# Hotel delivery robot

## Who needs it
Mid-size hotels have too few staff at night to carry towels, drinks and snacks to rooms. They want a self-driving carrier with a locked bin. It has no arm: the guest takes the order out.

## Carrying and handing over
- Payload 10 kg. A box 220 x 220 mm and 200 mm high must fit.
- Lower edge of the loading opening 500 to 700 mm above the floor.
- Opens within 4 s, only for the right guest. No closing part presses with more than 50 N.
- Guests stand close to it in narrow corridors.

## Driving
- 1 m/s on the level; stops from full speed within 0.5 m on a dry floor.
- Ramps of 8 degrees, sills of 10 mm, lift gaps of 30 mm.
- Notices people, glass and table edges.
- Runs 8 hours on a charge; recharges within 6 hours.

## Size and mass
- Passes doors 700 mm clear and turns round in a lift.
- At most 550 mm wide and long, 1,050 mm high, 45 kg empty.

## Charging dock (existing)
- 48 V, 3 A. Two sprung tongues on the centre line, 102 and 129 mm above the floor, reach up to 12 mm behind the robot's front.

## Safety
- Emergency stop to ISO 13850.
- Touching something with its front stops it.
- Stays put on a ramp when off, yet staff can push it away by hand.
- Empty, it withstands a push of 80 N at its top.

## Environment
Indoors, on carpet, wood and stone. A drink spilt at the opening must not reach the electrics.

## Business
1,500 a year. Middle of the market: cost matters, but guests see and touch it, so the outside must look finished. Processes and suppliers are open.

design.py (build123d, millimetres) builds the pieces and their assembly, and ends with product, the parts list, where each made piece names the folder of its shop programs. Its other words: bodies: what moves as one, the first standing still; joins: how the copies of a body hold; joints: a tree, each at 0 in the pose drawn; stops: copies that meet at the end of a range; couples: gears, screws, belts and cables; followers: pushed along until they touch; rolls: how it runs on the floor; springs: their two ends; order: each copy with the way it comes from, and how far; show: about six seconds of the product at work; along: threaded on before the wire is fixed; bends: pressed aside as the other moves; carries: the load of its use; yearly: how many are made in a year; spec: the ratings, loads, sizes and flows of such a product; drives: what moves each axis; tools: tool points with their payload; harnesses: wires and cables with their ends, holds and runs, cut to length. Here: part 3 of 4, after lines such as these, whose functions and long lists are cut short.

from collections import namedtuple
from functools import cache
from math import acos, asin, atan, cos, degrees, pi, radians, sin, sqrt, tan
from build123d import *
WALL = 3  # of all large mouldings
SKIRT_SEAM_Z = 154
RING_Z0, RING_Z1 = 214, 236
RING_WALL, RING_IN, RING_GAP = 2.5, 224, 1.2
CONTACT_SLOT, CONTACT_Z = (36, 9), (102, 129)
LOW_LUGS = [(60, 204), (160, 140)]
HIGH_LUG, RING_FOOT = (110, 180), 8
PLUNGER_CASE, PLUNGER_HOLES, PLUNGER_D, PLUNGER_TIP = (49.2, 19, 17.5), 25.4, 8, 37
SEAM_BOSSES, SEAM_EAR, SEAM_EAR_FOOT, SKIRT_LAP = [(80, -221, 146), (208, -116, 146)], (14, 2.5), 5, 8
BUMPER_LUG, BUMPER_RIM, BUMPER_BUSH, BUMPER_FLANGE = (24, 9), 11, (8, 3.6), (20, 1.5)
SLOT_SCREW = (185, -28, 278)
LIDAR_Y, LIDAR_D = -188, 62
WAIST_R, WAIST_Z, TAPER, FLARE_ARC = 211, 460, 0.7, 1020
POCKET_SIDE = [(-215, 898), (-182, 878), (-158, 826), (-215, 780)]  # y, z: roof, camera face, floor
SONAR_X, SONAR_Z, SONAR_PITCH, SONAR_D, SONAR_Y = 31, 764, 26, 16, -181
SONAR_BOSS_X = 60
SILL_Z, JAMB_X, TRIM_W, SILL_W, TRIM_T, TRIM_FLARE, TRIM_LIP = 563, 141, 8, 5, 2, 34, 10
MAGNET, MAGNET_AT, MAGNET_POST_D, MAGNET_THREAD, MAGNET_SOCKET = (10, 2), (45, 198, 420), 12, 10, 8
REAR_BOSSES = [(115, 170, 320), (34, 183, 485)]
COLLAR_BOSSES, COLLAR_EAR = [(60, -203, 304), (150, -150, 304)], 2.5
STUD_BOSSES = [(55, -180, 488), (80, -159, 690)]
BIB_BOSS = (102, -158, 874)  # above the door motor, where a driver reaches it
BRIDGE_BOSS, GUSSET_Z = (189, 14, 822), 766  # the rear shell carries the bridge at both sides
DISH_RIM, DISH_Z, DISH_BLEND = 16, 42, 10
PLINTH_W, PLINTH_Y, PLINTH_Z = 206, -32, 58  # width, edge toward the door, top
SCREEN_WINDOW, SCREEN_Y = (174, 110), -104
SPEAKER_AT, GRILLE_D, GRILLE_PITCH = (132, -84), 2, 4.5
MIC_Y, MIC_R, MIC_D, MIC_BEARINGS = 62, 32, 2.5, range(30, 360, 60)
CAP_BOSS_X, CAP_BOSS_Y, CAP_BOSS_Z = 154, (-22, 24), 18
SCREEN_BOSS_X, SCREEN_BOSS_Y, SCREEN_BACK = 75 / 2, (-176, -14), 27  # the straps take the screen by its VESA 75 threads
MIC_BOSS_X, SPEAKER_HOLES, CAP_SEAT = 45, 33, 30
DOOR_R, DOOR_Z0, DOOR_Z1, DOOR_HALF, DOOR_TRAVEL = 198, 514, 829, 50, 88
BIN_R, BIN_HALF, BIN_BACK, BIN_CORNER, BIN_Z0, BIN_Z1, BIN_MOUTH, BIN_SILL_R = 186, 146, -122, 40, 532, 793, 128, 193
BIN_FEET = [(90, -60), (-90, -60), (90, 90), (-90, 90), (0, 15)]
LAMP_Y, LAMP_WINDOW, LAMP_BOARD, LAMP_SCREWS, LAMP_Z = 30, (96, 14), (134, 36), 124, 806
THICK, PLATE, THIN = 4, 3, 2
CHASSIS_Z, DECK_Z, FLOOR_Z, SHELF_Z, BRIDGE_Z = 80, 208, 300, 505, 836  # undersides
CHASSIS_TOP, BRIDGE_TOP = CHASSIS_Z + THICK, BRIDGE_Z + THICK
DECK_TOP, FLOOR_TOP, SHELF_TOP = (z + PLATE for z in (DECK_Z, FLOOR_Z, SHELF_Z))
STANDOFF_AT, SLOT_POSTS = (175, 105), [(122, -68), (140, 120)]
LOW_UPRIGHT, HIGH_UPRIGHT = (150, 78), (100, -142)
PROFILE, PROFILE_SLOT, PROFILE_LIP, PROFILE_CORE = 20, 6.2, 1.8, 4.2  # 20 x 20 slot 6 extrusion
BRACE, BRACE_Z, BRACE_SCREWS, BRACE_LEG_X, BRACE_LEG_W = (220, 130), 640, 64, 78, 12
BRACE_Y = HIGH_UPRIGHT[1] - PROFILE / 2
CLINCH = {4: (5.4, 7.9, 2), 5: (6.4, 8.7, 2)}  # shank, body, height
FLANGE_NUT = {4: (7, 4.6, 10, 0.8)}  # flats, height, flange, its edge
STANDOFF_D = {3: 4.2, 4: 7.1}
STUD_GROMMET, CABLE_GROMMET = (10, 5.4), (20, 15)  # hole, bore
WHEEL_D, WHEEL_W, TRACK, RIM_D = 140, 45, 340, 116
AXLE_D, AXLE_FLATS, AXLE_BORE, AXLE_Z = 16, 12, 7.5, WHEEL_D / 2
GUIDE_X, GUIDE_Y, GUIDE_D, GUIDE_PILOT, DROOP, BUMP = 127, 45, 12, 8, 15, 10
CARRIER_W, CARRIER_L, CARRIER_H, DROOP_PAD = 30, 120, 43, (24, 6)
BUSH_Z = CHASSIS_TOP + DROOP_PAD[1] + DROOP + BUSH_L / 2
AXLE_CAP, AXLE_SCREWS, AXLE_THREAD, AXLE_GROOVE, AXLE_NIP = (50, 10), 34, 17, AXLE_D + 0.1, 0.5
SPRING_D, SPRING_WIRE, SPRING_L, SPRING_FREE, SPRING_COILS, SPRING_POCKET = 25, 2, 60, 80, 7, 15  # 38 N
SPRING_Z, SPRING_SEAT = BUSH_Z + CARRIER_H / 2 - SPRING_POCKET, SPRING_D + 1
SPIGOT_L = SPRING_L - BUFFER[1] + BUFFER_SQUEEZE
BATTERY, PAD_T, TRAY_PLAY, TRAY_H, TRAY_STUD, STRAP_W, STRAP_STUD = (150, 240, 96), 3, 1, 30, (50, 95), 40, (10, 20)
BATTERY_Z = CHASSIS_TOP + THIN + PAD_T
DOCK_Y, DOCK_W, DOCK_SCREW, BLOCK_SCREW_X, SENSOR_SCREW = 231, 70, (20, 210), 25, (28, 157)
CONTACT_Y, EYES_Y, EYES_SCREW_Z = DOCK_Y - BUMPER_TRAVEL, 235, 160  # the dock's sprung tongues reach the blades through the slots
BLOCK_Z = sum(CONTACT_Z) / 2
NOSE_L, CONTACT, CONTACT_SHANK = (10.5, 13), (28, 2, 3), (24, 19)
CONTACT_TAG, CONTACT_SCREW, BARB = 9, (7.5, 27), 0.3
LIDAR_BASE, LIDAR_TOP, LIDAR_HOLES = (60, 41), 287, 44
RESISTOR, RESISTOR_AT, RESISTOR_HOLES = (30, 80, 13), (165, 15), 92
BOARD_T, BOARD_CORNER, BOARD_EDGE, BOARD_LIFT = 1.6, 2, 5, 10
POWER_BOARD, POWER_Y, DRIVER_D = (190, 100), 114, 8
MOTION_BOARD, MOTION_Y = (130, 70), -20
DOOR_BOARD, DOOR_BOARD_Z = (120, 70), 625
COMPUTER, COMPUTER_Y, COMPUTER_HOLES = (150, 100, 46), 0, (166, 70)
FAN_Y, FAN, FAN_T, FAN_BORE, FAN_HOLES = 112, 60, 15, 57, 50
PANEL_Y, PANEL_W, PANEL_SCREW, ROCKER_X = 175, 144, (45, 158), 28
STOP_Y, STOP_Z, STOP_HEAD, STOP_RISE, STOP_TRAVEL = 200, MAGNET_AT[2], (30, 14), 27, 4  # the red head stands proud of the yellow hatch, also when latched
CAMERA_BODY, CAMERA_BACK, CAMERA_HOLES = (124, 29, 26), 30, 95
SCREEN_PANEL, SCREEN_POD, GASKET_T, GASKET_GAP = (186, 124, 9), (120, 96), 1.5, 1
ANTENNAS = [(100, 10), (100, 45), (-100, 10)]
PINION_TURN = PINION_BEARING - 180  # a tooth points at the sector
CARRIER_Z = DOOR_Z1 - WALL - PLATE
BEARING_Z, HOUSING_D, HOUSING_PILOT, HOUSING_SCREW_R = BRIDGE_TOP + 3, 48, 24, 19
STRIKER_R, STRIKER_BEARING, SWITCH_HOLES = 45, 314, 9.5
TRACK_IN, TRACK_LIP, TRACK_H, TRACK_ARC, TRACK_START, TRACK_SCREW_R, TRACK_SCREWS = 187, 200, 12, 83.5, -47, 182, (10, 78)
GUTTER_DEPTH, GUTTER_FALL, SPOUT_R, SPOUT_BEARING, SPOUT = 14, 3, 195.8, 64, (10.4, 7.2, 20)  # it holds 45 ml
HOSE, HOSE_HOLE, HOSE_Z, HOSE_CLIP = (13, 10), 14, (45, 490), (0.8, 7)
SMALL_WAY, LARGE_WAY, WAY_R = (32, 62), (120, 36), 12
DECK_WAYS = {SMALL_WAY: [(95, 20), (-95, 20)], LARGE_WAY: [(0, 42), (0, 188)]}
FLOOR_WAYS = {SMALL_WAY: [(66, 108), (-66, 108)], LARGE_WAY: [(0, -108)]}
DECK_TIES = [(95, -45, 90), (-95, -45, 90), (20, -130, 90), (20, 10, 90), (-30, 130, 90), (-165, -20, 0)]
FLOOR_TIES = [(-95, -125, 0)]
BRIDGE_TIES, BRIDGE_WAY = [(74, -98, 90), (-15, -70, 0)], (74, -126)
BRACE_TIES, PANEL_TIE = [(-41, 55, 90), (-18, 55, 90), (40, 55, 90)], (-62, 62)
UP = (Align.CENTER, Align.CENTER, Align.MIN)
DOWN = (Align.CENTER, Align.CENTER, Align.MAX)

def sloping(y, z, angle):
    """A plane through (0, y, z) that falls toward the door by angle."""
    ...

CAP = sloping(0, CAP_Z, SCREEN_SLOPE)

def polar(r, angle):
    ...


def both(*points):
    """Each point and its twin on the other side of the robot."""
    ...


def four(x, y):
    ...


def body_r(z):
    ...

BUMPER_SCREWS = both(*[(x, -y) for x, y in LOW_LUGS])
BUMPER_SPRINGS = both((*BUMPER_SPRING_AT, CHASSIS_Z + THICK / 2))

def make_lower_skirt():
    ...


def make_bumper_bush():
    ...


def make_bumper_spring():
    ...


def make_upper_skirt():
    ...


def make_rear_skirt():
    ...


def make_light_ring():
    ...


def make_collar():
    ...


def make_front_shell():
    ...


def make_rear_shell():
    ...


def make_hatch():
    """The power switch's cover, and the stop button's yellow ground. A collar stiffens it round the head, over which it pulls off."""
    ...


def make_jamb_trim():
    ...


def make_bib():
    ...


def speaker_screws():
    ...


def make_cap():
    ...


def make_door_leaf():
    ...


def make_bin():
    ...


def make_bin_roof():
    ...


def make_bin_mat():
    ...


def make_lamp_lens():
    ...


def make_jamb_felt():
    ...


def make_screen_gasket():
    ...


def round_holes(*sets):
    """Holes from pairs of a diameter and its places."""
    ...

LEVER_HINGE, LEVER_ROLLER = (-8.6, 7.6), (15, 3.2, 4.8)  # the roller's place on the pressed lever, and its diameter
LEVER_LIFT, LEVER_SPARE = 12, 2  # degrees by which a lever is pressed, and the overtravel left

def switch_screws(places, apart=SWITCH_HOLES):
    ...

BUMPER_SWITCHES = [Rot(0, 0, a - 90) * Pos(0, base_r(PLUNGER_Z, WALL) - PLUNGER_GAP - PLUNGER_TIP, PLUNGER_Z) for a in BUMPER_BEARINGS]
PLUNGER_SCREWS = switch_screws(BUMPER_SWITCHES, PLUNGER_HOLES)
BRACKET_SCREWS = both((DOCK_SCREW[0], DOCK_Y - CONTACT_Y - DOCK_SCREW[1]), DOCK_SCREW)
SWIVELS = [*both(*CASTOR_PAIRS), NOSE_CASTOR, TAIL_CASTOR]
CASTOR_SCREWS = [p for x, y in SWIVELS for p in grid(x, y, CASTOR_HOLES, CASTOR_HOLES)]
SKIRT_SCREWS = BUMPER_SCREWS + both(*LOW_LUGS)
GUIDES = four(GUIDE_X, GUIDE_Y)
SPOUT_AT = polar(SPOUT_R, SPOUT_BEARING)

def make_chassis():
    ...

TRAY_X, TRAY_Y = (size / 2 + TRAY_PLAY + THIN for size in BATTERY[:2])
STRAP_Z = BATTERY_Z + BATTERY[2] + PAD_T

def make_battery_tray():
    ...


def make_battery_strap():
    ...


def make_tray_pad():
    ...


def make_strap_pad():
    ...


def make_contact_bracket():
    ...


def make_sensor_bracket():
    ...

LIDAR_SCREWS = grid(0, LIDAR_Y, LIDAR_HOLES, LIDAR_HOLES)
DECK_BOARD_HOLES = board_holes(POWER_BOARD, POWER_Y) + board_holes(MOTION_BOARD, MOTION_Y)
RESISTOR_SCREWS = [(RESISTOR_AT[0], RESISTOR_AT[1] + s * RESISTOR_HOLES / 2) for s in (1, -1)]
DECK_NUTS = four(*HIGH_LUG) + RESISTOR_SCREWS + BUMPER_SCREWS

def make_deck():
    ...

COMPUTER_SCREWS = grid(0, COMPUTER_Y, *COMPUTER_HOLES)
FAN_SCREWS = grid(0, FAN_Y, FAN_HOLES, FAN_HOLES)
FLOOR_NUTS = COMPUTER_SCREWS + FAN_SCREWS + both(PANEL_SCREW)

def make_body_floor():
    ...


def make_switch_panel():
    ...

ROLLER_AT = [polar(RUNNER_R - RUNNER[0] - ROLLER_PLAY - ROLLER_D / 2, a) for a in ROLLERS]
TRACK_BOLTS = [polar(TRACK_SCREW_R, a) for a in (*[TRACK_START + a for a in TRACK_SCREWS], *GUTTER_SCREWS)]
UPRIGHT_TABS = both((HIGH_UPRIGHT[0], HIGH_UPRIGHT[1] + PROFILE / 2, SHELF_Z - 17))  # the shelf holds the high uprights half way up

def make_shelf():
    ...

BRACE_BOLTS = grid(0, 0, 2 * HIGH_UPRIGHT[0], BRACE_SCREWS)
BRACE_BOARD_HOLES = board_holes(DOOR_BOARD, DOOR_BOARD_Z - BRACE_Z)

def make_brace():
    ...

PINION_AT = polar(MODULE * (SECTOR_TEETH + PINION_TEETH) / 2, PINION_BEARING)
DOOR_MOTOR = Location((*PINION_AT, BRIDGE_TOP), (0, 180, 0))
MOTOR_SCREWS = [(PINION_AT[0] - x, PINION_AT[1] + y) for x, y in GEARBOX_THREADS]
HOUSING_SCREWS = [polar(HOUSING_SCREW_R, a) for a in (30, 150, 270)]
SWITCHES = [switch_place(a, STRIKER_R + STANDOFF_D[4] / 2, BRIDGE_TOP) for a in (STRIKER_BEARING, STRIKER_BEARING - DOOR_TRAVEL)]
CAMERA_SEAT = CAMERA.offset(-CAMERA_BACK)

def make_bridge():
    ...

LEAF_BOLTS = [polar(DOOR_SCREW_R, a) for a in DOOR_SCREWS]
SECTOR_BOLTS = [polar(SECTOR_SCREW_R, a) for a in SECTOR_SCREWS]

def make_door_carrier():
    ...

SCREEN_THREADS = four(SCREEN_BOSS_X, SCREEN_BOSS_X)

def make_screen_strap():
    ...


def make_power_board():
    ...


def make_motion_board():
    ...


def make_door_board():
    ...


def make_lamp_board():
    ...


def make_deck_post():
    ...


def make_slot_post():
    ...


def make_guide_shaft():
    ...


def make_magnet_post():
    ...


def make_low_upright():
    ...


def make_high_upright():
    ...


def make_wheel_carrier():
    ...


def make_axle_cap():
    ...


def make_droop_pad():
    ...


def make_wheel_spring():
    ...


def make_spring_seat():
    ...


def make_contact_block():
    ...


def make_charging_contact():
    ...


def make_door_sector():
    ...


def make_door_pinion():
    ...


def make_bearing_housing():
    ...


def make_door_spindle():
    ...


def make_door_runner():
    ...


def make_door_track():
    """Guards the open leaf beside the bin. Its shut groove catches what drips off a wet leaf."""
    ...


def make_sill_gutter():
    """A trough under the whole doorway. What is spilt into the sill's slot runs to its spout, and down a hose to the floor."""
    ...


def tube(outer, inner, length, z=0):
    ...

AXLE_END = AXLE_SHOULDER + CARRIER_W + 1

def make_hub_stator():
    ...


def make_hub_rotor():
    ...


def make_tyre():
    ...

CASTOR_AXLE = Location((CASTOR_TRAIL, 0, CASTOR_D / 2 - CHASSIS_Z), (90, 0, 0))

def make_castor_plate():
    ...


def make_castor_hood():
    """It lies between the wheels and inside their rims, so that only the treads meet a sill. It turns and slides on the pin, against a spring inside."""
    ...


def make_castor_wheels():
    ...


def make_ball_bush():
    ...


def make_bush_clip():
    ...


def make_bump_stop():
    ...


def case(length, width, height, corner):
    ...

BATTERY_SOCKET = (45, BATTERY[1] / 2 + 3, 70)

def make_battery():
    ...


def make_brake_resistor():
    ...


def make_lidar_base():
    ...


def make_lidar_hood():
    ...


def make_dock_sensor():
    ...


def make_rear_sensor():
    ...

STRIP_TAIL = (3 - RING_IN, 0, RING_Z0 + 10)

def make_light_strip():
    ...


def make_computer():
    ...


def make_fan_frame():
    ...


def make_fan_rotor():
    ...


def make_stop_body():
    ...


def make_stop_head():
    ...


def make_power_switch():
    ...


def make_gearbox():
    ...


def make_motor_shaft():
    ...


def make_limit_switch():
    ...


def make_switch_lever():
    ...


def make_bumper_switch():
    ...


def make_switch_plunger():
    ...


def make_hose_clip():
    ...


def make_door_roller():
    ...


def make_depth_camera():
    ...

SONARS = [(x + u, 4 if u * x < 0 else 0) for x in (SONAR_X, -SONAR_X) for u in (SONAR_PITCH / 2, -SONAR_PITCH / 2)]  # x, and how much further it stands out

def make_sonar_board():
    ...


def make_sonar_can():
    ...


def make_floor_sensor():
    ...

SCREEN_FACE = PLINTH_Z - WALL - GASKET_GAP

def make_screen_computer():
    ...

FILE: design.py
def make_speaker():
    with BuildPart() as speaker:
        add(case(40, 40, THIN, 3))
        with GridLocations(SPEAKER_HOLES, SPEAKER_HOLES, 2, 2):
            Hole(3.2 / 2)
        Cone(13, 18, 8, align=DOWN)
        add(tube(30, 0, 10, -18))
        with Locations((0, 0, THIN)):
            Cone(6, 17, 6, align=DOWN, mode=Mode.SUBTRACT)
        with Locations((0, 17, -5)):  # terminals
            Box(12, 6, 2)
    return speaker.part


def make_microphone_array():
    with BuildPart() as array:
        with BuildSketch():
            Circle(MIC_R + 6)
            SlotCenterToCenter(2 * MIC_BOSS_X, 10)
            add(round_holes((3.2, both((MIC_BOSS_X, 0)))), mode=Mode.SUBTRACT)
        extrude(amount=-BOARD_T)
        with Locations((0, 0), *[polar(MIC_R, a) for a in MIC_BEARINGS]):  # rubber boots up to the ports
            Cylinder(3.5, DISH_Z - WALL - CAP_SEAT - 0.1, align=UP)
        with Locations((0, -MIC_R - 2)):
            Box(10, 7, 4.5, align=UP)
    return array.part


# ---------------------------------------------------------------- fasteners

HEADS = {"ISO7380": {3: (5.7, 1.65), 4: (7.6, 2.2), 5: (9.5, 2.75), 6: (10.5, 3.3)}, "ISO4762": {2: (3.8, 2), 6: (10, 6)}, "TAPPING": {2.9: (5.5, 2.4), 3.5: (6.6, 2.9)}}
HEADS["FLANGED"], HEAD_FLANGE = HEADS["ISO7380"], {5: (11.8, 1), 6: (13.6, 1.2)}  # ISO 7380-2


@cache
def make_screw(kind, d, length):
    across, high = HEADS[kind][d]
    with BuildPart() as screw:
        Cylinder(across / 2, high, align=UP)
        fillet(screw.edges().sort_by(Axis.Z)[-1], high * (0.1 if kind == "ISO4762" else 0.7))
        if kind == "FLANGED":
            Cylinder(HEAD_FLANGE[d][0] / 2, HEAD_FLANGE[d][1], align=UP)
        Cylinder(d / 2, length, align=DOWN)
        with BuildSketch(Plane.XY.offset(high)):
            RegularPolygon(0.33 * d, 6)
        extrude(amount=-0.6 * high, mode=Mode.SUBTRACT)
    return screw.part


def make_shoulder_screw():
    with BuildPart() as screw:
        Cylinder(5 / 2, 9.5, align=DOWN)
        Cylinder(6 / 2, 16, align=UP)
        add(tube(10, 0, 4.5, 16))
        with BuildSketch(Plane.XY.offset(20.5)):
            RegularPolygon(1.5, 6, major_radius=False)
        extrude(amount=-2.5, mode=Mode.SUBTRACT)
    return screw.part


@cache
def make_clinch_nut(d):
    shank, body, high = CLINCH[d]
    with BuildPart() as nut:
        Cylinder(body / 2, high, align=UP)
        Cylinder(shank / 2, 0.9, align=DOWN)
        Hole(d / 2)
    return nut.part


def make_lock_nut():
    with BuildPart() as nut:
        with BuildSketch():
            RegularPolygon(13 / 2, 6, major_radius=False)
        extrude(amount=6.8)
        Cone(6.2, 18, 6.8, align=UP, mode=Mode.INTERSECT)
        Cylinder(6, 9.2, align=UP)
        Hole(8 / 2)
    return nut.part


def make_flange_nut(d):
    flats, high, flange, edge = FLANGE_NUT[d]
    with BuildPart() as nut:
        with BuildSketch():
            RegularPolygon(flats / 2, 6, major_radius=False)
        extrude(amount=high)
        Cylinder(flange / 2, edge, align=UP)
        with Locations((0, 0, edge)):
            Cone(flange / 2, flats / 2 - 0.1, 0.7, align=UP)
        Hole(d / 2)
    return nut.part


def make_slot_nut():
    with BuildPart() as nut:
        with BuildSketch(Plane.XZ):
            Polygon((-5.2, 0), (-5.2, -1.4), (-2.9, -3.7), (2.9, -3.7), (5.2, -1.4), (5.2, 0), (2.9, 0), (2.9, 1), (-2.9, 1), (-2.9, 0), align=None)
        extrude(amount=7, both=True)
        with Locations((0, 4.8, -3)):  # the sprung ball holds it where it is pushed to
            Sphere(1.2)
        Hole(5 / 2)
    return nut.part


def make_ball_stud():
    with BuildPart() as stud:
        with BuildSketch():
            RegularPolygon(4, 6, major_radius=False)
        extrude(amount=2)
        Cylinder(3.5 / 2, 10, align=DOWN)
        Cylinder(STUD_GROMMET[1] / 2, 10, align=UP)
        with Locations((0, 0, 10.4)):
            Sphere(3)
    return stud.part


def make_grommet(hole, bore, panel=PLATE):
    with BuildPart() as grommet:
        add(tube(hole + 2, bore, panel + 4, -2))
        add(tube(hole + 4, hole, panel), mode=Mode.SUBTRACT)
    return grommet.part


def make_edging(way):
    with BuildPart() as edging:
        with BuildSketch(Plane.XY.offset(-1.5)):
            RectangleRounded(way[0] + 3, way[1] + 3, WAY_R + 1.5)
            RectangleRounded(way[0] - 4, way[1] - 4, WAY_R - 2, mode=Mode.SUBTRACT)
        extrude(amount=PLATE + 3)
        with BuildSketch():
            Rectangle(2 * way[0], 2 * way[1])
            RectangleRounded(*way, WAY_R, mode=Mode.SUBTRACT)
        extrude(amount=PLATE, mode=Mode.SUBTRACT)
    return edging.part


# ---------------------------------------------------------------- places

ABOVE, BELOW, FRONT, REAR = (0, 0, 1), (0, 0, -1), (0, -1, 0), (0, 1, 0)


def at(point, way=ABOVE):
    return Plane(point, (0, 1, 0) if way[0] else (1, 0, 0), way).location


def level(points, z, way=ABOVE):
    return [at((p[0], p[1], z), way) for p in points]


def under_cap(points, z):
    return [CAP.location * place for place in level(points, z, BELOW)]


def spot(place, x=0, y=0, z=0):
    """A point of a placed piece, in the robot's frame."""
    return [round(v, 2) for v in (place * Pos(x, y, z)).position]


def aim(place, x=0, y=0, z=0):
    return [round(v, 4) for v in (place * Pos(x, y, z)).position - place.position]


SIDES = (1, -1)  # the robot's left, then its right
WHEELS = [at((s * TRACK / 2, 0, AXLE_Z), (s, 0, 0)) for s in SIDES]
CASTORS = [Location((x, y, CHASSIS_Z), (0, 0, 90)) for x, y in SWIVELS]
EACH_CASTOR = range(1, len(CASTORS) + 1)
CONTACTS = [Location((0, -CONTACT_Y - WALL - length, z - s * CONTACT[2] / 2), (0, 90 - 90 * s, 0)) for s, z, length in zip(SIDES, CONTACT_Z, NOSE_L)]  # the upper one is turned over
CONTACT_LUGS = [spot(contact, *CONTACT_SCREW, top) for contact, top in zip(CONTACTS, (CONTACT[2], 0))]
TRAY_STUDS = level(four(*TRAY_STUD), CHASSIS_TOP + THIN, BELOW)
STRAP_STUDS = [at((x, y, CHASSIS_TOP + STRAP_STUD[1]), FRONT if y < 0 else REAR) for x, y in four(STRAP_STUD[0], TRAY_Y - THIN)]
BRACE_PLACE = at((0, BRACE_Y, BRACE_Z), FRONT)
STOP_BUTTON = at((0, STOP_Y, STOP_Z), REAR)
ROCKER = at((ROCKER_X, PANEL_Y, STOP_Z), REAR) * Rot(0, 0, 90)
SPEAKERS = [CAP.location * Pos(x, y, CAP_SEAT - THIN) for x, y in both(SPEAKER_AT)]
ROOF_SLOPE = degrees(atan((POCKET_SIDE[0][1] - POCKET_SIDE[1][1]) / (POCKET_SIDE[1][0] - POCKET_SIDE[0][0])))

FLOOR_SENSOR = sloping(*POCKET_SIDE[1], ROOF_SLOPE).location * Pos(0, -7.5, WALL)
FELT_Z = SILL_Z + 105
FELTS = [Rot(0, 0, a) * Pos(body_r(FELT_Z) - WALL - 0.1, 0, FELT_Z) * Rot(0, -90 - TAPER, 0) for a in (42, 138)]
LEVERS = list(zip(SWITCHES, (0, LEVER_LIFT)))  # the shut door's is pressed

# Each fastening: its screw, and the places of the heads.
SCREWS = {
    "Castor screw": ("ISO7380", 4, 8, level(CASTOR_SCREWS, CHASSIS_TOP)),
    "Guide screw": ("FLANGED", 5, 12, level(GUIDES, CHASSIS_Z, BELOW) + level(GUIDES, DECK_TOP)),
    "Axle screw": ("ISO4762", 6, 25, level(four(GUIDE_X, AXLE_SCREWS / 2), AXLE_Z - AXLE_FLATS / 2 - AXLE_CAP[1], BELOW)),
    "Bracket screw": ("ISO7380", 4, 10, level(BRACKET_SCREWS, CHASSIS_TOP + PLATE)),
    "Sensor screw": ("ISO7380", 3, 6, [at((x, s * (y + WALL), z), (0, s, 0)) for s, y, p in ((-1, CONTACT_Y, (BLOCK_SCREW_X, BLOCK_Z)), (1, DOCK_Y, SENSOR_SCREW)) for x, z in both(p)]),
    "Dock sensor screw": ("TAPPING", 2.9, 9.5, [at(p, REAR) for p in both((SENSOR_SCREW[0], -EYES_Y, EYES_SCREW_Z))]),
    "Seam screw": ("TAPPING", 3.5, 13, [at((x, y + SEAM_EAR[1], z), REAR) for x, y, z in both(*SEAM_BOSSES)]),
    "Bumper switch screw": ("ISO7380", 4, 25, level(PLUNGER_SCREWS, CHASSIS_TOP + PLUNGER_CASE[2])),
    "Contact screw": ("ISO7380", 3, 4, [at(p) for p in CONTACT_LUGS]),  # a ring lug lies under each head
    "Chassis screw": ("FLANGED", 6, 12, level(four(*STANDOFF_AT), CHASSIS_Z, BELOW)),
    "Deck screw": ("FLANGED", 6, 12, level(four(*STANDOFF_AT), DECK_TOP)),
    "Seat screw": ("ISO7380", 6, 12, level(both((GUIDE_X, 0)), DECK_TOP)),
    "Post screw": ("FLANGED", 6, 12, level(both(*SLOT_POSTS), DECK_Z, BELOW)),
    "Floor screw": ("FLANGED", 6, 12, level(both(*SLOT_POSTS), FLOOR_TOP)),
    "Lidar screw": ("ISO7380", 3, 8, level(LIDAR_SCREWS, DECK_Z, BELOW)),
    "Deck board screw": ("ISO7380", 3, 6, level(DECK_BOARD_HOLES, DECK_Z + BOARD_LIFT + BOARD_T)),
    "Resistor screw": ("ISO7380", 4, 8, level(RESISTOR_SCREWS, DECK_TOP + THIN)),
    "Skirt screw": ("ISO7380", 4, 10, level(both(*LOW_LUGS), CHASSIS_Z - WALL, BELOW)),
    "Bumper screw": ("ISO7380", 4, 12, level(BUMPER_SCREWS, CHASSIS_Z - BUMPER_BUSH[1] - BUMPER_FLANGE[1], BELOW) + level(BUMPER_SCREWS, DECK_TOP + BUMPER_BUSH[1] + BUMPER_FLANGE[1])),
    "Ring screw": ("ISO7380", 4, 12, level(four(*HIGH_LUG), RING_Z0 + RING_GAP + RING_WALL)),
    "Computer screw": ("ISO7380", 4, 8, level(COMPUTER_SCREWS, FLOOR_TOP + THIN)),
    "Fan screw": ("ISO7380", 4, 20, level(FAN_SCREWS, FLOOR_TOP + FAN_T)),
    "Panel screw": ("ISO7380", 4, 8, level(both(PANEL_SCREW), FLOOR_TOP + PLATE)),
    "Magnet post screw": ("ISO7380", 4, 8, [at((x, PANEL_Y - PLATE, z), FRONT) for x, _, z in both(MAGNET_AT)]),
    "Low upright screw": ("ISO7380", 5, 12, level(four(*LOW_UPRIGHT), FLOOR_Z, BELOW)),
    "Shelf screw": ("ISO7380", 5, 12, level(four(*LOW_UPRIGHT), SHELF_TOP)),
    "High upright screw": ("ISO7380", 5, 12, level(both(HIGH_UPRIGHT), FLOOR_Z, BELOW)),
    "Shelf tab screw": ("ISO7380", 5, 8, [at(p, REAR) * Pos(0, 0, PLATE) for p in UPRIGHT_TABS]),
    "Bridge screw": ("ISO7380", 5, 16, level(both(HIGH_UPRIGHT), BRIDGE_TOP)),
    "Track screw": ("ISO7380", 4, 8, level(TRACK_BOLTS, SHELF_TOP + WALL)),
    "Bin screw": ("TAPPING", 3.5, 13, level(BIN_FEET, SHELF_Z, BELOW)),
    "Lamp screw": ("TAPPING", 2.9, 9.5, level(both((LAMP_SCREWS / 2, LAMP_Y)), LAMP_Z + BOARD_T)),
    "Brace screw": ("ISO7380", 5, 8, [BRACE_PLACE * Pos(*p, PLATE) for p in BRACE_BOLTS]),
    "Door board screw": ("ISO7380", 3, 6, [BRACE_PLACE * Pos(*p, BOARD_LIFT + BOARD_T) for p in BRACE_BOARD_HOLES]),
    "Leaf screw": ("ISO7380", 4, 8, level(LEAF_BOLTS, DOOR_Z1)),
    "Sector screw": ("ISO7380", 4, 8, level(SECTOR_BOLTS, DOOR_Z1)),
    "Spindle screw": ("FLANGED", 6, 12, level([(0, 0)], CARRIER_Z, BELOW)),
    "Housing screw": ("ISO7380", 4, 10, level(HOUSING_SCREWS, BEARING_Z)),
    "Motor screw": ("ISO7380", 3, 8, level(MOTOR_SCREWS, BRIDGE_Z, BELOW)),
    "Switch screw": ("ISO4762", 2, 10, level(switch_screws(SWITCHES), BRIDGE_TOP + 6.4)),
    "Camera screw": ("ISO7380", 4, 8, [CAMERA_SEAT.location * p for p in level(both((CAMERA_HOLES / 2, 0)), -THICK, BELOW)]),
    "Rear shell screw": ("TAPPING", 3.5, 13, [at((x, y - PLATE, z), FRONT) for x, y, z in both(*REAR_BOSSES)]),
    "Bridge tab screw": ("TAPPING", 3.5, 16, [at((x, y - THICK, z), FRONT) for x, y, z in both(BRIDGE_BOSS)]),
    "Sonar screw": ("TAPPING", 2.9, 9.5, [at(p, REAR) for p in both((SONAR_BOSS_X, SONAR_Y + BOARD_T, SONAR_Z))]),
    "Bib screw": ("TAPPING", 3.5, 13, [at((x, y + THICK, z), REAR) for x, y, z in both(BIB_BOSS)]),
    "Screen screw": ("TAPPING", 3.5, 13, under_cap(both(*[(SCREEN_BOSS_X, y) for y in SCREEN_BOSS_Y]), SCREEN_BACK - THIN)),
    "VESA screw": ("ISO7380", 4, 8, under_cap([(x, SCREEN_Y + y) for x, y in SCREEN_THREADS], SCREEN_BACK - THIN)),
    "Speaker screw": ("TAPPING", 2.9, 9.5, under_cap(speaker_screws(), CAP_SEAT - THIN)),
    "Microphone screw": ("TAPPING", 2.9, 9.5, under_cap(both((MIC_BOSS_X, MIC_Y)), CAP_SEAT - BOARD_T)),
    "Cap screw": ("TAPPING", 3.5, 13, under_cap(both(*[(CAP_BOSS_X, y) for y in CAP_BOSS_Y]), CAP_BOSS_Z - THICK)),
    "Collar screw": ("TAPPING", 3.5, 9.5, [at((x, y + COLLAR_EAR, z), REAR) for x, y, z in both(*COLLAR_BOSSES)]),
    "Slot screw": ("ISO7380", 4, 10, [at((x, y - WALL, z), FRONT) for x, y, z in both(SLOT_SCREW)]),
}


def each(piece, places):
    return [place * piece for place in places]


def edgings(way):
    return each(make_edging(way), level(DECK_WAYS[way], DECK_Z) + level(FLOOR_WAYS[way], FLOOR_Z))


def screws(name):
    return each(make_screw(*SCREWS[name][:3]), SCREWS[name][3])


if __name__ == "__main__":
    assembly = Compound(children=[
        Pos(0, 0, CHASSIS_Z) * make_chassis(),  # Chassis-1
        *each(make_clinch_nut(4), level(SKIRT_SCREWS, CHASSIS_TOP) + level(BRACKET_SCREWS + PLUNGER_SCREWS, CHASSIS_Z, BELOW)),  # Chassis nut
        *each(make_castor_plate(), CASTORS),  # Castor plate
        *each(make_castor_hood(), CASTORS),  # Castor hood
        *each(make_castor_wheels(), [c * CASTOR_AXLE for c in CASTORS]),  # Castor wheels
        *each(make_guide_shaft(), level(GUIDES, CHASSIS_TOP)),  # Guide shaft
        *each(make_wheel_carrier(), level(both((GUIDE_X, 0)), AXLE_Z)),  # Wheel carrier
        *each(make_ball_bush(), level(GUIDES, BUSH_Z)),  # Ball bush
        *each(make_bush_clip(), level(GUIDES, BUSH_Z) + level(GUIDES, BUSH_Z, BELOW)),  # Bush clip
        *each(make_axle_cap(), level(both((GUIDE_X, 0)), AXLE_Z - AXLE_FLATS / 2)),  # Axle cap
        *each(make_hub_stator(), WHEELS),  # Hub stator
        *each(make_hub_rotor(), WHEELS),  # Hub rotor
        *each(make_tyre(), WHEELS),  # Tyre
        *each(make_wheel_spring(), level(both((GUIDE_X, 0)), SPRING_Z)),  # Wheel spring
        *each(make_spring_seat(), level(both((GUIDE_X, 0)), SPRING_Z + SPRING_L)),  # Spring seat
        *each(make_bump_stop(), level(both((GUIDE_X, 0)), SPRING_Z + SPRING_L - SPIGOT_L)),  # Bump stop
        *each(make_droop_pad(), level(GUIDES, CHASSIS_TOP)),  # Droop pad
        Pos(0, 0, CHASSIS_TOP) * make_battery_tray(),  # Battery tray-1
        Pos(0, 0, CHASSIS_TOP + THIN) * make_tray_pad(),  # Tray pad-1
        Pos(0, 0, BATTERY_Z) * make_battery(),  # Battery-1
        Pos(0, 0, STRAP_Z - PAD_T) * make_strap_pad(),  # Strap pad-1
        Pos(0, 0, STRAP_Z) * make_battery_strap(),  # Battery strap-1
        *each(tube(4, 0, 12), STRAP_STUDS + TRAY_STUDS),  # Tray stud
        *each(make_flange_nut(4), [p * Pos(0, 0, 2 * THIN) for p in STRAP_STUDS] + [p * Pos(0, 0, THIN + THICK) for p in TRAY_STUDS]),  # Tray nut
        Rot(0, 0, 180) * Pos(0, CONTACT_Y, CHASSIS_TOP) * make_contact_bracket(),  # Contact bracket-1
        Pos(0, DOCK_Y, CHASSIS_TOP) * make_sensor_bracket(),  # Sensor bracket-1
        at((0, -CONTACT_Y, BLOCK_Z), FRONT) * make_contact_block(),  # Contact block-1
        *each(make_charging_contact(), CONTACTS),  # Charging contact
        at((0, -EYES_Y, SKIRT_SEAM_Z), FRONT) * make_dock_sensor(),  # Dock sensor-1
        Rot(0, 0, 180) * at((0, -DOCK_Y, SENSOR_SCREW[1]), FRONT) * make_rear_sensor(),  # Rear sensor-1
        *each(make_deck_post(), level(four(*STANDOFF_AT), CHASSIS_TOP)),  # Deck post
        Pos(0, 0, DECK_Z) * make_deck(),  # Deck-1
        *each(make_clinch_nut(4), level(DECK_NUTS, DECK_Z, BELOW)),  # Deck nut
        *each(tube(STANDOFF_D[3], 3, BOARD_LIFT), level(DECK_BOARD_HOLES, DECK_Z)),  # Deck standoff
        Pos(0, POWER_Y, DECK_Z + BOARD_LIFT) * make_power_board(),  # Power board-1
        Pos(0, MOTION_Y, DECK_Z + BOARD_LIFT) * make_motion_board(),  # Motion board-1
        Pos(*RESISTOR_AT, DECK_TOP) * make_brake_resistor(),  # Brake resistor-1
        Pos(0, LIDAR_Y, DECK_TOP) * make_lidar_base(),  # Lidar base-1
        Pos(0, LIDAR_Y, DECK_TOP + LIDAR_BASE[1]) * make_lidar_hood(),  # Lidar hood-1
        make_lower_skirt(),  # Lower skirt-1
        *each(make_bumper_bush(), level(BUMPER_SCREWS, CHASSIS_Z - BUMPER_BUSH[1]) + level(BUMPER_SCREWS, DECK_TOP + BUMPER_BUSH[1], BELOW)),  # Bumper bush
        *each(make_bumper_spring(), [at(p, FRONT) for p in BUMPER_SPRINGS]),  # Bumper spring
        *each(make_bumper_switch(), BUMPER_SWITCHES),  # Bumper switch
        *each(make_switch_plunger(), BUMPER_SWITCHES),  # Switch plunger
        make_upper_skirt(),  # Upper skirt-1
        make_rear_skirt(),  # Rear skirt-1
        make_light_ring(),  # Light ring-1
        make_light_strip(),  # Light strip-1
        *each(make_slot_post(), level(both(*SLOT_POSTS), DECK_TOP)),  # Slot post
        Pos(0, 0, FLOOR_Z) * make_body_floor(),  # Body floor-1
        *edgings(SMALL_WAY),  # Short edging
        *edgings(LARGE_WAY),  # Long edging
        *each(make_clinch_nut(4), level(FLOOR_NUTS, FLOOR_Z, BELOW)),  # Floor nut
        *each(make_clinch_nut(4), [at((x, y + PLATE, z), REAR) for x, y, z in both(SLOT_SCREW)]),  # Tab nut
        Pos(0, COMPUTER_Y, FLOOR_TOP) * make_computer(),  # Computer-1
        Pos(0, FAN_Y, FLOOR_TOP) * make_fan_frame(),  # Fan frame-1
        Pos(0, FAN_Y, FLOOR_TOP) * make_fan_rotor(),  # Fan rotor-1
        Pos(0, PANEL_Y, FLOOR_TOP) * make_switch_panel(),  # Switch panel-1
        STOP_BUTTON * make_stop_body(),  # Stop button body-1
        STOP_BUTTON * make_stop_head(),  # Stop button head-1
        STOP_BUTTON * tube(20, 16, 4, -PLATE - 4),  # Stop button nut-1
        ROCKER * make_power_switch(),  # Power switch-1
        *each(make_magnet_post(), [at((x, PANEL_Y, z), FRONT) for x, _, z in both(MAGNET_AT)]),  # Magnet post
        *each(make_low_upright(), level(four(*LOW_UPRIGHT), FLOOR_TOP)),  # Low upright
        Pos(0, 0, SHELF_Z) * make_shelf(),  # Shelf-1
        *each(make_clinch_nut(4), level(TRACK_BOLTS, SHELF_Z, BELOW)),  # Track nut
        *each(make_clinch_nut(5), level(ROLLER_AT, SHELF_Z, BELOW)),  # Roller nut
        Location((0, 0, SHELF_TOP), (0, 0, TRACK_START)) * make_door_track(),  # Door track-1
        Pos(0, 0, SHELF_TOP) * make_sill_gutter(),  # Sill gutter-1
        Pos(*SPOUT_AT, HOSE_Z[0]) * tube(*HOSE, HOSE_Z[1] - HOSE_Z[0]),  # Drain hose-1
        Pos(*SPOUT_AT, HOSE_Z[1] - HOSE_CLIP[1] - 3) * Rot(0, 0, SPOUT_BEARING + 180) * make_hose_clip(),  # Hose clip-1
        *each(tube(10, 5.3, 1), level(ROLLER_AT, SHELF_TOP)),  # Roller washer
        *each(make_door_roller(), level(ROLLER_AT, SHELF_TOP + 1.1)),  # Door roller
        *each(make_shoulder_screw(), level(ROLLER_AT, SHELF_TOP + 1)),  # Roller screw
        make_bin(),  # Bin-1
        Pos(0, 0, BIN_Z0 + WALL) * make_bin_mat(),  # Bin mat-1
        make_bin_roof(),  # Bin roof-1
        Pos(0, LAMP_Y, BIN_Z1 - THIN) * make_lamp_lens(),  # Lamp lens-1
        at((0, LAMP_Y, LAMP_Z + BOARD_T), BELOW) * make_lamp_board(),  # Lamp board-1
        *each(make_high_upright(), level(both(HIGH_UPRIGHT), FLOOR_TOP)),  # High upright
        BRACE_PLACE * make_brace(),  # Brace-1
        *each(make_slot_nut(), [BRACE_PLACE * Pos(*p, -PROFILE_LIP) for p in BRACE_BOLTS] + [at(p, REAR) * Pos(0, 0, -PROFILE_LIP) for p in UPRIGHT_TABS]),  # Slot nut
        *each(tube(STANDOFF_D[3], 3, BOARD_LIFT), [BRACE_PLACE * Pos(*p) for p in BRACE_BOARD_HOLES]),  # Brace standoff
        BRACE_PLACE * Pos(0, DOOR_BOARD_Z - BRACE_Z, BOARD_LIFT) * make_door_board(),  # Door board-1
        Pos(0, 0, BRIDGE_Z) * make_bridge(),  # Bridge-1
        *each(make_clinch_nut(4), level(HOUSING_SCREWS, BRIDGE_Z, BELOW)),  # Bridge nut
        Pos(*BRIDGE_WAY, BRIDGE_Z) * make_grommet(*CABLE_GROMMET, THICK),  # Cable grommet-1
        Pos(0, 0, BRIDGE_TOP) * make_bearing_housing(),  # Bearing housing-1
        Pos(0, 0, BEARING_Z) * tube(22, 12.6, 7),  # Bearing outer ring-1
        Pos(0, 0, BEARING_Z) * tube(12.5, 8, 7),  # Bearing inner ring-1
        Pos(0, 0, CARRIER_Z + PLATE) * make_door_spindle(),  # Door spindle-1
        Pos(0, 0, BEARING_Z + 7) * make_lock_nut(),  # Spindle nut-1
        Pos(0, 0, CARRIER_Z) * make_door_carrier(),  # Door carrier-1
        *each(make_clinch_nut(4), level(LEAF_BOLTS + SECTOR_BOLTS, CARRIER_Z, BELOW)),  # Carrier nut
        Pos(*polar(STRIKER_R, STRIKER_BEARING), CARRIER_Z) * tube(STANDOFF_D[4], 4, 22),  # Striker-1
        make_door_leaf(),  # Door leaf-1
        Pos(0, 0, DOOR_Z0 + 1) * make_door_runner(),  # Door runner-1
        Pos(0, 0, CARRIER_Z + PLATE) * make_door_sector(),  # Door sector-1
        Pos(*PINION_AT, CARRIER_Z + PLATE - 1) * Rot(0, 0, PINION_TURN) * make_door_pinion(),  # Door pinion-1
        DOOR_MOTOR * make_gearbox(),  # Door motor-1
        DOOR_MOTOR * Rot(0, 0, -PINION_TURN) * make_motor_shaft(),  # Door motor shaft-1
        *each(make_limit_switch(), SWITCHES),  # Limit switch
        *each(make_switch_lever(), [p * Pos(*LEVER_HINGE) * Rot(0, 0, a) for p, a in LEVERS]),  # Switch lever
        CAMERA_SEAT.location * make_depth_camera(),  # Depth camera-1
        make_rear_shell(),  # Rear shell-1
        make_jamb_trim(),  # Jamb trim-1
        *each(make_jamb_felt(), FELTS),  # Jamb felt
        make_hatch(),  # Hatch-1
        *each(tube(MAGNET[0], 0, MAGNET[1]), [at(p, REAR) for p in both(MAGNET_AT)]),  # Hatch magnet
        make_bib(),  # Bib-1
        at((0, SONAR_Y, SONAR_Z), FRONT) * make_sonar_board(),  # Sonar board-1
        *each(make_sonar_can(), [at((x, SONAR_Y - 5 - further, SONAR_Z), FRONT) for x, further in SONARS]),  # Sonar transducer
        FLOOR_SENSOR * make_floor_sensor(),  # Floor sensor-1
        CAP.location * make_cap(),  # Cap-1
        CAP.location * Pos(0, SCREEN_Y, PLINTH_Z - WALL - GASKET_T) * make_screen_gasket(),  # Screen gasket-1
        CAP.location * Pos(0, SCREEN_Y, SCREEN_BACK) * make_screen_computer(),  # Screen computer-1
        CAP.location * Pos(0, SCREEN_Y, SCREEN_FACE) * case(SCREEN_WINDOW[0] - 1, SCREEN_WINDOW[1] - 1, 2.5, 2),  # Screen glass-1
        *each(make_screen_strap(), [CAP.location * Pos(p) for p in both((SCREEN_BOSS_X, 0, SCREEN_BACK - THIN))]),  # Screen strap
        *each(make_speaker(), SPEAKERS),  # Speaker
        CAP.location * Pos(0, MIC_Y, CAP_SEAT) * make_microphone_array(),  # Microphone array-1
        *each(case(44, 14, 1, 2), under_cap(ANTENNAS, DISH_Z - WALL)),  # Antenna
        make_front_shell(),  # Front shell-1
        make_collar(),  # Collar-1
        *each(make_ball_stud(), [at(p, REAR) for p in both(*STUD_BOSSES)]),  # Ball stud
        *each(make_grommet(*STUD_GROMMET), [at((x, y + 4, z), REAR) for x, y, z in both(*STUD_BOSSES)]),  # Stud grommet
        *screws("Castor screw"),  # Castor screw
        *screws("Guide screw"),  # Guide screw
        *screws("Axle screw"),  # Axle screw
        *screws("Bracket screw"),  # Bracket screw
        *screws("Sensor screw"),  # Sensor screw
        *screws("Dock sensor screw"),  # Dock sensor screw
        *screws("Seam screw"),  # Seam screw
        *screws("Bumper switch screw"),  # Bumper switch screw
        *screws("Contact screw"),  # Contact screw
        *screws("Chassis screw"),  # Chassis screw
        *screws("Deck screw"),  # Deck screw
        *screws("Seat screw"),  # Seat screw
        *screws("Post screw"),  # Post screw
        *screws("Floor screw"),  # Floor screw
        *screws("Lidar screw"),  # Lidar screw
        *screws("Deck board screw"),  # Deck board screw
        *screws("Resistor screw"),  # Resistor screw
        *screws("Skirt screw"),  # Skirt screw
        *screws("Bumper screw"),  # Bumper screw
        *screws("Ring screw"),  # Ring screw
        *screws("Computer screw"),  # Computer screw
        *screws("Fan screw"),  # Fan screw
        *screws("Panel screw"),  # Panel screw
        *screws("Magnet post screw"),  # Magnet post screw
        *screws("Low upright screw"),  # Low upright screw
        *screws("Shelf screw"),  # Shelf screw
        *screws("High upright screw"),  # High upright screw
        *screws("Shelf tab screw"),  # Shelf tab screw
        *screws("Bridge screw"),  # Bridge screw
        *screws("Track screw"),  # Track screw
        *screws("Bin screw"),  # Bin screw
        *screws("Lamp screw"),  # Lamp screw
        *screws("Brace screw"),  # Brace screw
        *screws("Door board screw"),  # Door board screw
        *screws("Leaf screw"),  # Leaf screw
        *screws("Sector screw"),  # Sector screw
        *screws("Spindle screw"),  # Spindle screw
        *screws("Housing screw"),  # Housing screw
        *screws("Motor screw"),  # Motor screw
        *screws("Switch screw"),  # Switch screw
        *screws("Camera screw"),  # Camera screw
        *screws("Rear shell screw"),  # Rear shell screw
        *screws("Bridge tab screw"),  # Bridge tab screw
        *screws("Sonar screw"),  # Sonar screw
        *screws("Bib screw"),  # Bib screw
        *screws("Screen screw"),  # Screen screw
        *screws("VESA screw"),  # VESA screw
        *screws("Speaker screw"),  # Speaker screw
        *screws("Microphone screw"),  # Microphone screw
        *screws("Cap screw"),  # Cap screw
        *screws("Collar screw"),  # Collar screw
        *screws("Slot screw"),  # Slot screw
    ])


# ---------------------------------------------------------------- wiring
# 48 V, 15 Ah pack -> 30 A fuse on the power board (harness Battery); all its 48 V fuses are blades in holders. From there:
#   two MOSFET switches in series, each held on by one contact of the stop button (Switches) -> 15 A fuse -> each hub motor's drive, 5.5 A rated, 16.5 A peak (Left motor, Right motor);
#     the same harnesses carry CAN, by which the motion board commands the drives and reads their encoders; each drive frees its motor's spring brake from this rail
#     at each start the motion board precharges the rail, and tries each switch by the voltage behind it (Link)
#     stop button and bumper signal the motion board, which brakes at 2 m/s2: 0.6 s and 0.36 m from 1.2 m/s (ramps are driven at 0.5 m/s, and braked at 0.7 m/s2)
#     0.8 s after the button the switches open by themselves, and the brakes close
#     above 58 V, when the pack takes no charge, a chopper burns the braking energy in a 22 ohm resistor (Brake resistor)
#   diode and 5 A fuse <- charging contacts, 3 A (Base); the pack can't feed them, and the motion board sees the dock by their voltage
#   3 A fuse -> power switch (Switches), a rocker with the positions run, off and push
#   push -> 1 A fuse -> each hub's brake release input, 0.15 A (Left motor, Right motor): the robot rolls by hand with its drives dead, whatever the stop button does
#   run -> two 12 V converters of 3.5 A; they stop at 42 V, which leaves a run-down pack about two hours of brake release:
#     +12V_PC, 2.2 A: computer (Computer supply); it has CAN (Computer link), the scanner (Scanner data), the depth camera (Camera) and the screen (Screen data)
#     +12V, 2.5 A: fan (Fan), motion board (Link) -> scanner, light ring, bumper switches, dock and rear sensors (Base), door board (Trunk)
#       door board -> limit switches, floor sensor and screen (Bridge), lamp (Lamp), sonars (Sonar); the screen feeds speakers, microphones and antennas
#     +12V_DOOR, 0.4 A: through the stop button's second contact (Switches, Link, Trunk) -> the door motor's bridge -> door motor (Bridge)

LEFT, RIGHT = (1, 0, 0), (-1, 0, 0)


def header(board_name, ref, keyed=None):
    return {"board": f"{board_name} board-1", "ref": ref, **({"keyed": keyed} if keyed else {})}


def socket(copy, by, point, out, row, place=Location(), **more):
    return {"on": copy, "by": by, "at": spot(place, *point), "out": aim(place, *out), "row": aim(place, *row), **more}


def tie(copy, point, along):
    return {"tie": copy, "at": list(point), "along": list(along)}


def plate_tie(copy, slots, z):
    return tie(copy, (*slots[:2], z), (*[round(v) for v in polar(1, slots[2])], 0))


def brace_tie(slots):
    return tie("Brace-1", spot(BRACE_PLACE, *slots[:2], PLATE + 3.5), ABOVE)


def riser_ties(lane, low, high):
    """Tied round the upright below and above the brace, and taped to it in between."""
    return {"middle": tape("High upright-2", (RISER_X + 0.8, RISER_Y + lane, (low + high) / 2), ABOVE),
            **{name: tie("High upright-2", (RISER_X, RISER_Y + lane, z), ABOVE) for name, z in (("low", low), ("high", high))}}


def tape(copy, point, along, place=Location()):
    return {"by": "tape", "on": copy, "at": spot(place, *point), "along": aim(place, *along)}


def wires(a, b, gauge, amps, cores):
    """cores: net, colour, and the pins at both ends if they don't count up from 1."""
    listed = [(core.split() + [str(k)] * 2)[:4] for k, core in enumerate(cores.split(", "), 1)]
    return [[net, f"{a}.{pin_a}", f"{b}.{pin_b}", f"{gauge} {colour}", amps] for net, colour, pin_a, pin_b in listed]


def harness(name, after, ends, holds, runs, loose=(), cables=()):
    return {"name": name, "after": after, "ends": ends, "holds": holds, "runs": runs, "wires": list(loose), "cables": list(cables)}


def covered(cover, *via):
    return {"via": list(via), "cover": cover}


def ready_made(kind, d, a="a", b="b", **more):
    return {"kind": kind, "d": d, "from": a, "to": b, **more}


def in_cap(x, y, z):
    return spot(CAP.location, x, y, z)


ON_DECK, ON_FLOOR, ON_BRIDGE, IN_CAP = "Deck board screw-1", "Floor screw-1", "Bridge screw-1", "Microphone screw-1"
UNDER_DECK = DECK_Z - 4
PORT_Z, PORT_Y = FLOOR_TOP + 20, COMPUTER[1] / 2
POD_X, POD_Y, POD_Z = SCREEN_POD[0] / 2, SCREEN_Y + SCREEN_POD[1] / 2, SCREEN_BACK + 7
CAP_INSIDE = DISH_Z - WALL - 1.8
RISER_X, RISER_Y = -HIGH_UPRIGHT[0] - PROFILE / 2 - 3, HIGH_UPRIGHT[1]
CAN = "CANH yellow, CANL green, GND black"

HARNESSES = [
    harness("Battery", ON_DECK, {"pack": socket("Battery-1", "XT60", BATTERY_SOCKET, REAR, LEFT, Pos(0, 0, BATTERY_Z)), "board": header("Power", "J1")}, {},
            [["pack", 192, [35, 176, 166], [22, 192, 210], [16, 186, 255], [14, 168, 266], "board"]], wires("pack", "board", "AWG12 silicone", 13, "GND black, BAT red")),

    *[harness(f"{side} motor", ON_DECK,
              {"hub": socket(f"Hub stator-{k}", "lead", (0, 0, -AXLE_END), BELOW, LEFT, wheel, pitch=0), "power": header("Power", f"J{3 + k}", "reach"), "can": header("Motion", f"J{1 + k}", "reach"),
               "release": header("Power", f"J{9 + k}", "reach")},
              {"carrier": tie(f"Wheel carrier-{k}", (s * (GUIDE_X - CARRIER_W / 2 - 3.5), -AXLE_CAP[0] / 2 - 4, BUSH_Z - 12), FRONT), "deck": plate_tie("Deck-1", DECK_TIES[k - 1], UNDER_DECK),
               "fork": {"at": [s * 93, 22, 230], "along": [0, 1, 1]}},
              [covered("braid", "hub", 98, [s * 92, 0, 88], "carrier", 145, [s * 98, -82, 165], "deck", 85, "fork"),
               ["fork", 130, [s * 88, 92, 262], "power"], covered("twisted", "fork", 95, [s * 72, 25, 256], "can"), covered("twisted", "fork", 140, [s * 103, 80, 244], [s * 98, 132, 250], "release")],
              wires("hub", "power", "AWG16 silicone", 5.5, f"GND black, +48V_{side.upper()} red") + wires("hub", "can", "AWG26 silicone", 0.1, "CANH yellow 3 1, CANL green 4 2, GND grey 5 3")
              + wires("hub", "release", "AWG26 silicone", 0.15, "RELEASE violet 6 1, GND brown 7 2"))
      for k, s, side, wheel in zip((1, 2), SIDES, ("Left", "Right"), WHEELS)],
    # Tied under the deck on the bench, and plugged at the rim once deck and boards are on.
    harness("Base", "Post screw-1",
            {name: {"after": ON_DECK, **end} for name, end in {
                "minus": socket("Charging contact-1", "ring M3", CONTACT_LUGS[0], REAR, ABOVE), "plus": socket("Charging contact-2", "ring M3", CONTACT_LUGS[1], REAR, ABOVE),
                "dock": socket("Dock sensor-1", "JST PH 4", (0, 5 - EYES_Y, SKIRT_SEAM_Z), REAR, LEFT, after="@bumper"), "rear": socket("Rear sensor-1", "JST PH 3", (0, DOCK_Y - 5, SENSOR_SCREW[1]), FRONT, LEFT),
                **{side: socket(f"Bumper switch-{k}", "solder", (0, -10, 0), FRONT, LEFT, place, pitch=32) for k, side, place in zip((1, 2), ("left", "right"), BUMPER_SWITCHES)},
                "charge": header("Power", "J2"), "dock in": header("Motion", "J8"), "rear in": header("Motion", "J9"), "bumper": header("Motion", "J10")}.items()},
            {name: plate_tie("Deck-1", slots, UNDER_DECK) for name, slots in zip(("front", "middle", "back"), DECK_TIES[2:])},
            [["minus", 180, [-15, -160, 112], [10, -165, 185], "front"], ["plus", 165, [18, -160, 136], [28, -165, 188], "front"], ["dock", 165, [-28, -185, 160], [-5, -165, 190], "front"],
             ["left", 165, [85, -135, 115], [40, -160, 190], "front"], ["right", 195, [-85, -135, 115], [-10, -160, 190], "front"], covered("tape", "front", 145, "middle"),
             ["middle", 125, [0, 46, 222], [-10, 28, 250], "dock in"], ["middle", 110, [10, 44, 222], [2, 26, 244], "bumper"],
             ["middle", 140, "back"], ["back", 168, [-33, 44, 212], [-35, 25, 248], "rear in"], ["back", 120, "rear"], ["back", 178, [-36, 172, 198], [-46, 190, 218], [-66, 174, 256], "charge"]],
            wires("plus", "charge", "AWG18", 3, "CHARGE_IN red") + wires("minus", "charge", "AWG18", 3, "GND black 1 2")
            + wires("dock", "dock in", "AWG26", 0.05, "+5V red, GND black, DOCK_L white, DOCK_R blue") + wires("rear", "rear in", "AWG26", 0.05, "+5V red, GND black, REAR white")
            + wires("left", "bumper", "AWG26", 0.01, "BUMP_L yellow, GND black") + wires("right", "bumper", "AWG26", 0.01, "BUMP_R green 1 3, GND black 2 4")),
    harness("Link", ON_DECK, {"a": header("Power", "J7"), "b": header("Motion", "J1")}, {}, [["a", 100, [24, 40, 256], "b"]],
            wires("a", "b", "AWG22", 1.2, "+12V red, +12V red, GND black, GND black") + wires("a", "b", "AWG24", 0.4, "+12V_DOOR orange 5 5")
            + wires("a", "b", "AWG26", 0.01, "BAT_SENSE white 6 6, MID_SENSE violet 7 7, DRIVE_SENSE grey 8 8, CHARGE_SENSE blue 9 9, STOP_SENSE yellow 10 10, "
                                             "PULL_A brown 11 11, PULL_B green 12 12, PULL_PRE pink 13 13")),
    harness("Brake resistor", ON_DECK, {"a": socket("Brake resistor-1", "lead", (-8, RESISTOR[1] / 2, 8), REAR, LEFT, Pos(*RESISTOR_AT, DECK_TOP), pitch=4), "b": header("Power", "J9")}, {},
            [["a", 125, [142, 88, 236], [108, 92, 262], "b"]], wires("a", "b", "AWG18 silicone", 1, "+48V_DUMP white, DUMP white 2 4")),
    harness("Scanner supply", ON_DECK, {"a": header("Motion", "J5"), "b": socket("Lidar base-1", "JST XH 2", (-15, LIDAR_Y + LIDAR_BASE[0] / 2, DECK_TOP + 16), REAR, LEFT)}, {},
            [covered("twisted", "a", 125, [-18, -70, 248], "b")], wires("a", "b", "AWG24", 0.35, "+12V red, GND black")),
    harness("Light ring", "Ring screw-1", {"a": socket("Light strip-1", "lead", STRIP_TAIL, LEFT, REAR, pitch=2), "b": header("Motion", "J6")}, {"deck": plate_tie("Deck-1", DECK_TIES[5], DECK_TOP + 2)},
            [covered("twisted", "a", 65, "deck", 130, [-78, -30, 246], "b")], wires("a", "b", "AWG24", 0.6, "+12V red, RING_RETURN black")),
    harness("Switches", ON_FLOOR,
            {"stop": socket("Stop button body-1", "solder", (0, 0, -34), BELOW, LEFT, STOP_BUTTON, pins={str(k): spot(STOP_BUTTON, x, y, -34) for k, (x, y) in enumerate(four(3.5, 3.5), 1)}),
             "rocker": socket("Power switch-1", "spade 4.8", (0, 0, -17), BELOW, LEFT, ROCKER, pitch=7), "board": header("Power", "J3")},
            {"panel": tie("Switch panel-1", (PANEL_TIE[0], PANEL_Y - PLATE - 3, FLOOR_TOP + PANEL_TIE[1]), BELOW)},
            [["stop", 105, [-26, 148, 408], "panel"], ["rocker", 142, [8, 128, 396], "panel"], covered("tape", "panel", 186, [-62, 120, 312], "board")],
            wires("rocker", "board", "AWG22", 1.3, "+48V_PUSH violet, +48V_FUSED red, +48V_ON orange") + wires("stop", "board", "AWG24", 0.4, "+12V red 1 4, STOP_A yellow 3 5, +12V red 2 6, STOP_B white 4 7")),
    harness("Fan", ON_FLOOR, {"a": socket("Fan frame-1", "lead", (-FAN / 2, FAN_Y - 12, FLOOR_TOP + 8), RIGHT, REAR, pitch=1.5), "b": header("Power", "J8")}, {},
            [["a", 118, [-58, 96, 300], "b"]], wires("a", "b", "AWG24", 0.12, "+12V red, GND black")),
    harness("Computer supply", ON_FLOOR, {"a": header("Power", "J6"), "b": socket("Computer-1", "pluggable 5.08 2", (60, PORT_Y, PORT_Z), REAR, LEFT)}, {},
            [["a", 125, [64, 102, 300], "b"]], wires("a", "b", "AWG20", 2.2, "+12V_PC red, GND black 3 2")),
    harness("Computer link", ON_FLOOR, {"a": header("Motion", "J7"), "b": socket("Computer-1", "pluggable 3.81 3", (48, -PORT_Y, PORT_Z), FRONT, LEFT)}, {},
            [covered("twisted", "a", 150, [47, -100, 298], "b")], wires("a", "b", "AWG24", 0.1, CAN)),
    harness("Scanner data", ON_FLOOR, {"a": socket("Lidar base-1", "RJ45", (12, LIDAR_Y + LIDAR_BASE[0] / 2, DECK_TOP + 16), REAR, LEFT),
                                       "b": socket("Computer-1", "RJ45", (18, -PORT_Y, PORT_Z), FRONT, LEFT, keyed="label")}, {},
            [["a", 130, [15, -106, 278], "b"]], cables=[ready_made("slim Cat6", 3.8)]),
    harness("Trunk", "Brace screw-1", {"a": header("Motion", "J4"), "b": header("Door", "J1")},
            {"floor": plate_tie("Body floor-1", FLOOR_TIES[0], FLOOR_TOP + 3), **{name: tie("High upright-2", (RISER_X, RISER_Y - 6, z), ABOVE) for name, z in (("low", FLOOR_TOP + 95), ("high", SHELF_TOP + 12))}},
            [covered("sleeve", "a", 165, [-44, -118, 292], "floor", 120, [-126, -134, 335], "low", 122, [-122, -148, 460], "high", 145, [-85, -178, 570], [-56, -194, 590], "b")],
            wires("a", "b", "AWG22", 1.4, "+12V_TRUNK>+12V red, GND black") + wires("a", "b", "AWG26", 0.1, "CANH yellow 3 3, CANL green 4 4") + wires("a", "b", "AWG24", 0.4, "+12V_DOOR orange 5 5")),
    harness("Camera", ON_BRIDGE, {"a": socket("Computer-1", "USB-A", (-48, -PORT_Y, PORT_Z), FRONT, LEFT),
                                  "b": socket("Depth camera-1", "USB-C", (-CAMERA_BODY[0] / 2, 0, 8), RIGHT, ABOVE, CAMERA_SEAT.location)},
            riser_ties(0, SHELF_TOP + 45, BRIDGE_Z - 70),
            [["a", 280, [-56, -104, 355], [-128, -136, 490], "low", 108, [-118, -142, 604], "middle", 108, [-118, -142, 712], "high", 120, [-116, -143, 838], "b"]], cables=[ready_made("USB cable", 4, amps=0.5)]),
    harness("Screen data", ON_BRIDGE, {"a": socket("Computer-1", "RJ45", (-14, -PORT_Y, PORT_Z), FRONT, LEFT, keyed="label"),
                                       "b": socket("Screen computer-1", "RJ45", (-POD_X, SCREEN_Y - 25, POD_Z + 1), RIGHT, REAR, CAP.location)},
            riser_ties(6, SHELF_TOP + 28, BRIDGE_Z - 110),
            [["a", 275, [-24, -100, 360], "low", 97, "middle", 97, "high", 260, [-160, -100, 820], [-140, -108, 885], "b"]], cables=[ready_made("slim Cat6", 3.8)]),
    harness("Lamp", "Brace screw-1", {"a": header("Lamp", "J1"), "b": header("Door", "J6")},
            {"middle": tape("Bin roof-1", (0, -30, BIN_Z1 + WALL + 1.5), FRONT), "edge": tape("Bin roof-1", (-40, -105, BIN_Z1 + WALL + 1.5), FRONT), "brace": brace_tie(BRACE_TIES[0])},
            [["a", 45, "middle", 90, "edge", 140, [-41, -140, 780], "brace", 80, [-41, -192, 665], "b"]], wires("a", "b", "AWG26", 0.1, "+12V red, LAMP_RETURN black")),
    harness("Sonar", ON_BRIDGE, {"a": header("Door", "J4"), "b": socket("Sonar board-1", "JST PH 5", (0, SONAR_Y + BOARD_T + 5, SONAR_Z), REAR, LEFT)}, {"brace": brace_tie(BRACE_TIES[1])},
            [["a", 85, [-20, -193, 665], "brace", 100, [-20, -145, 735], "b"]], wires("a", "b", "AWG26", 0.05, "+5V red, GND black, PING yellow, ECHO_L white, ECHO_R blue")),
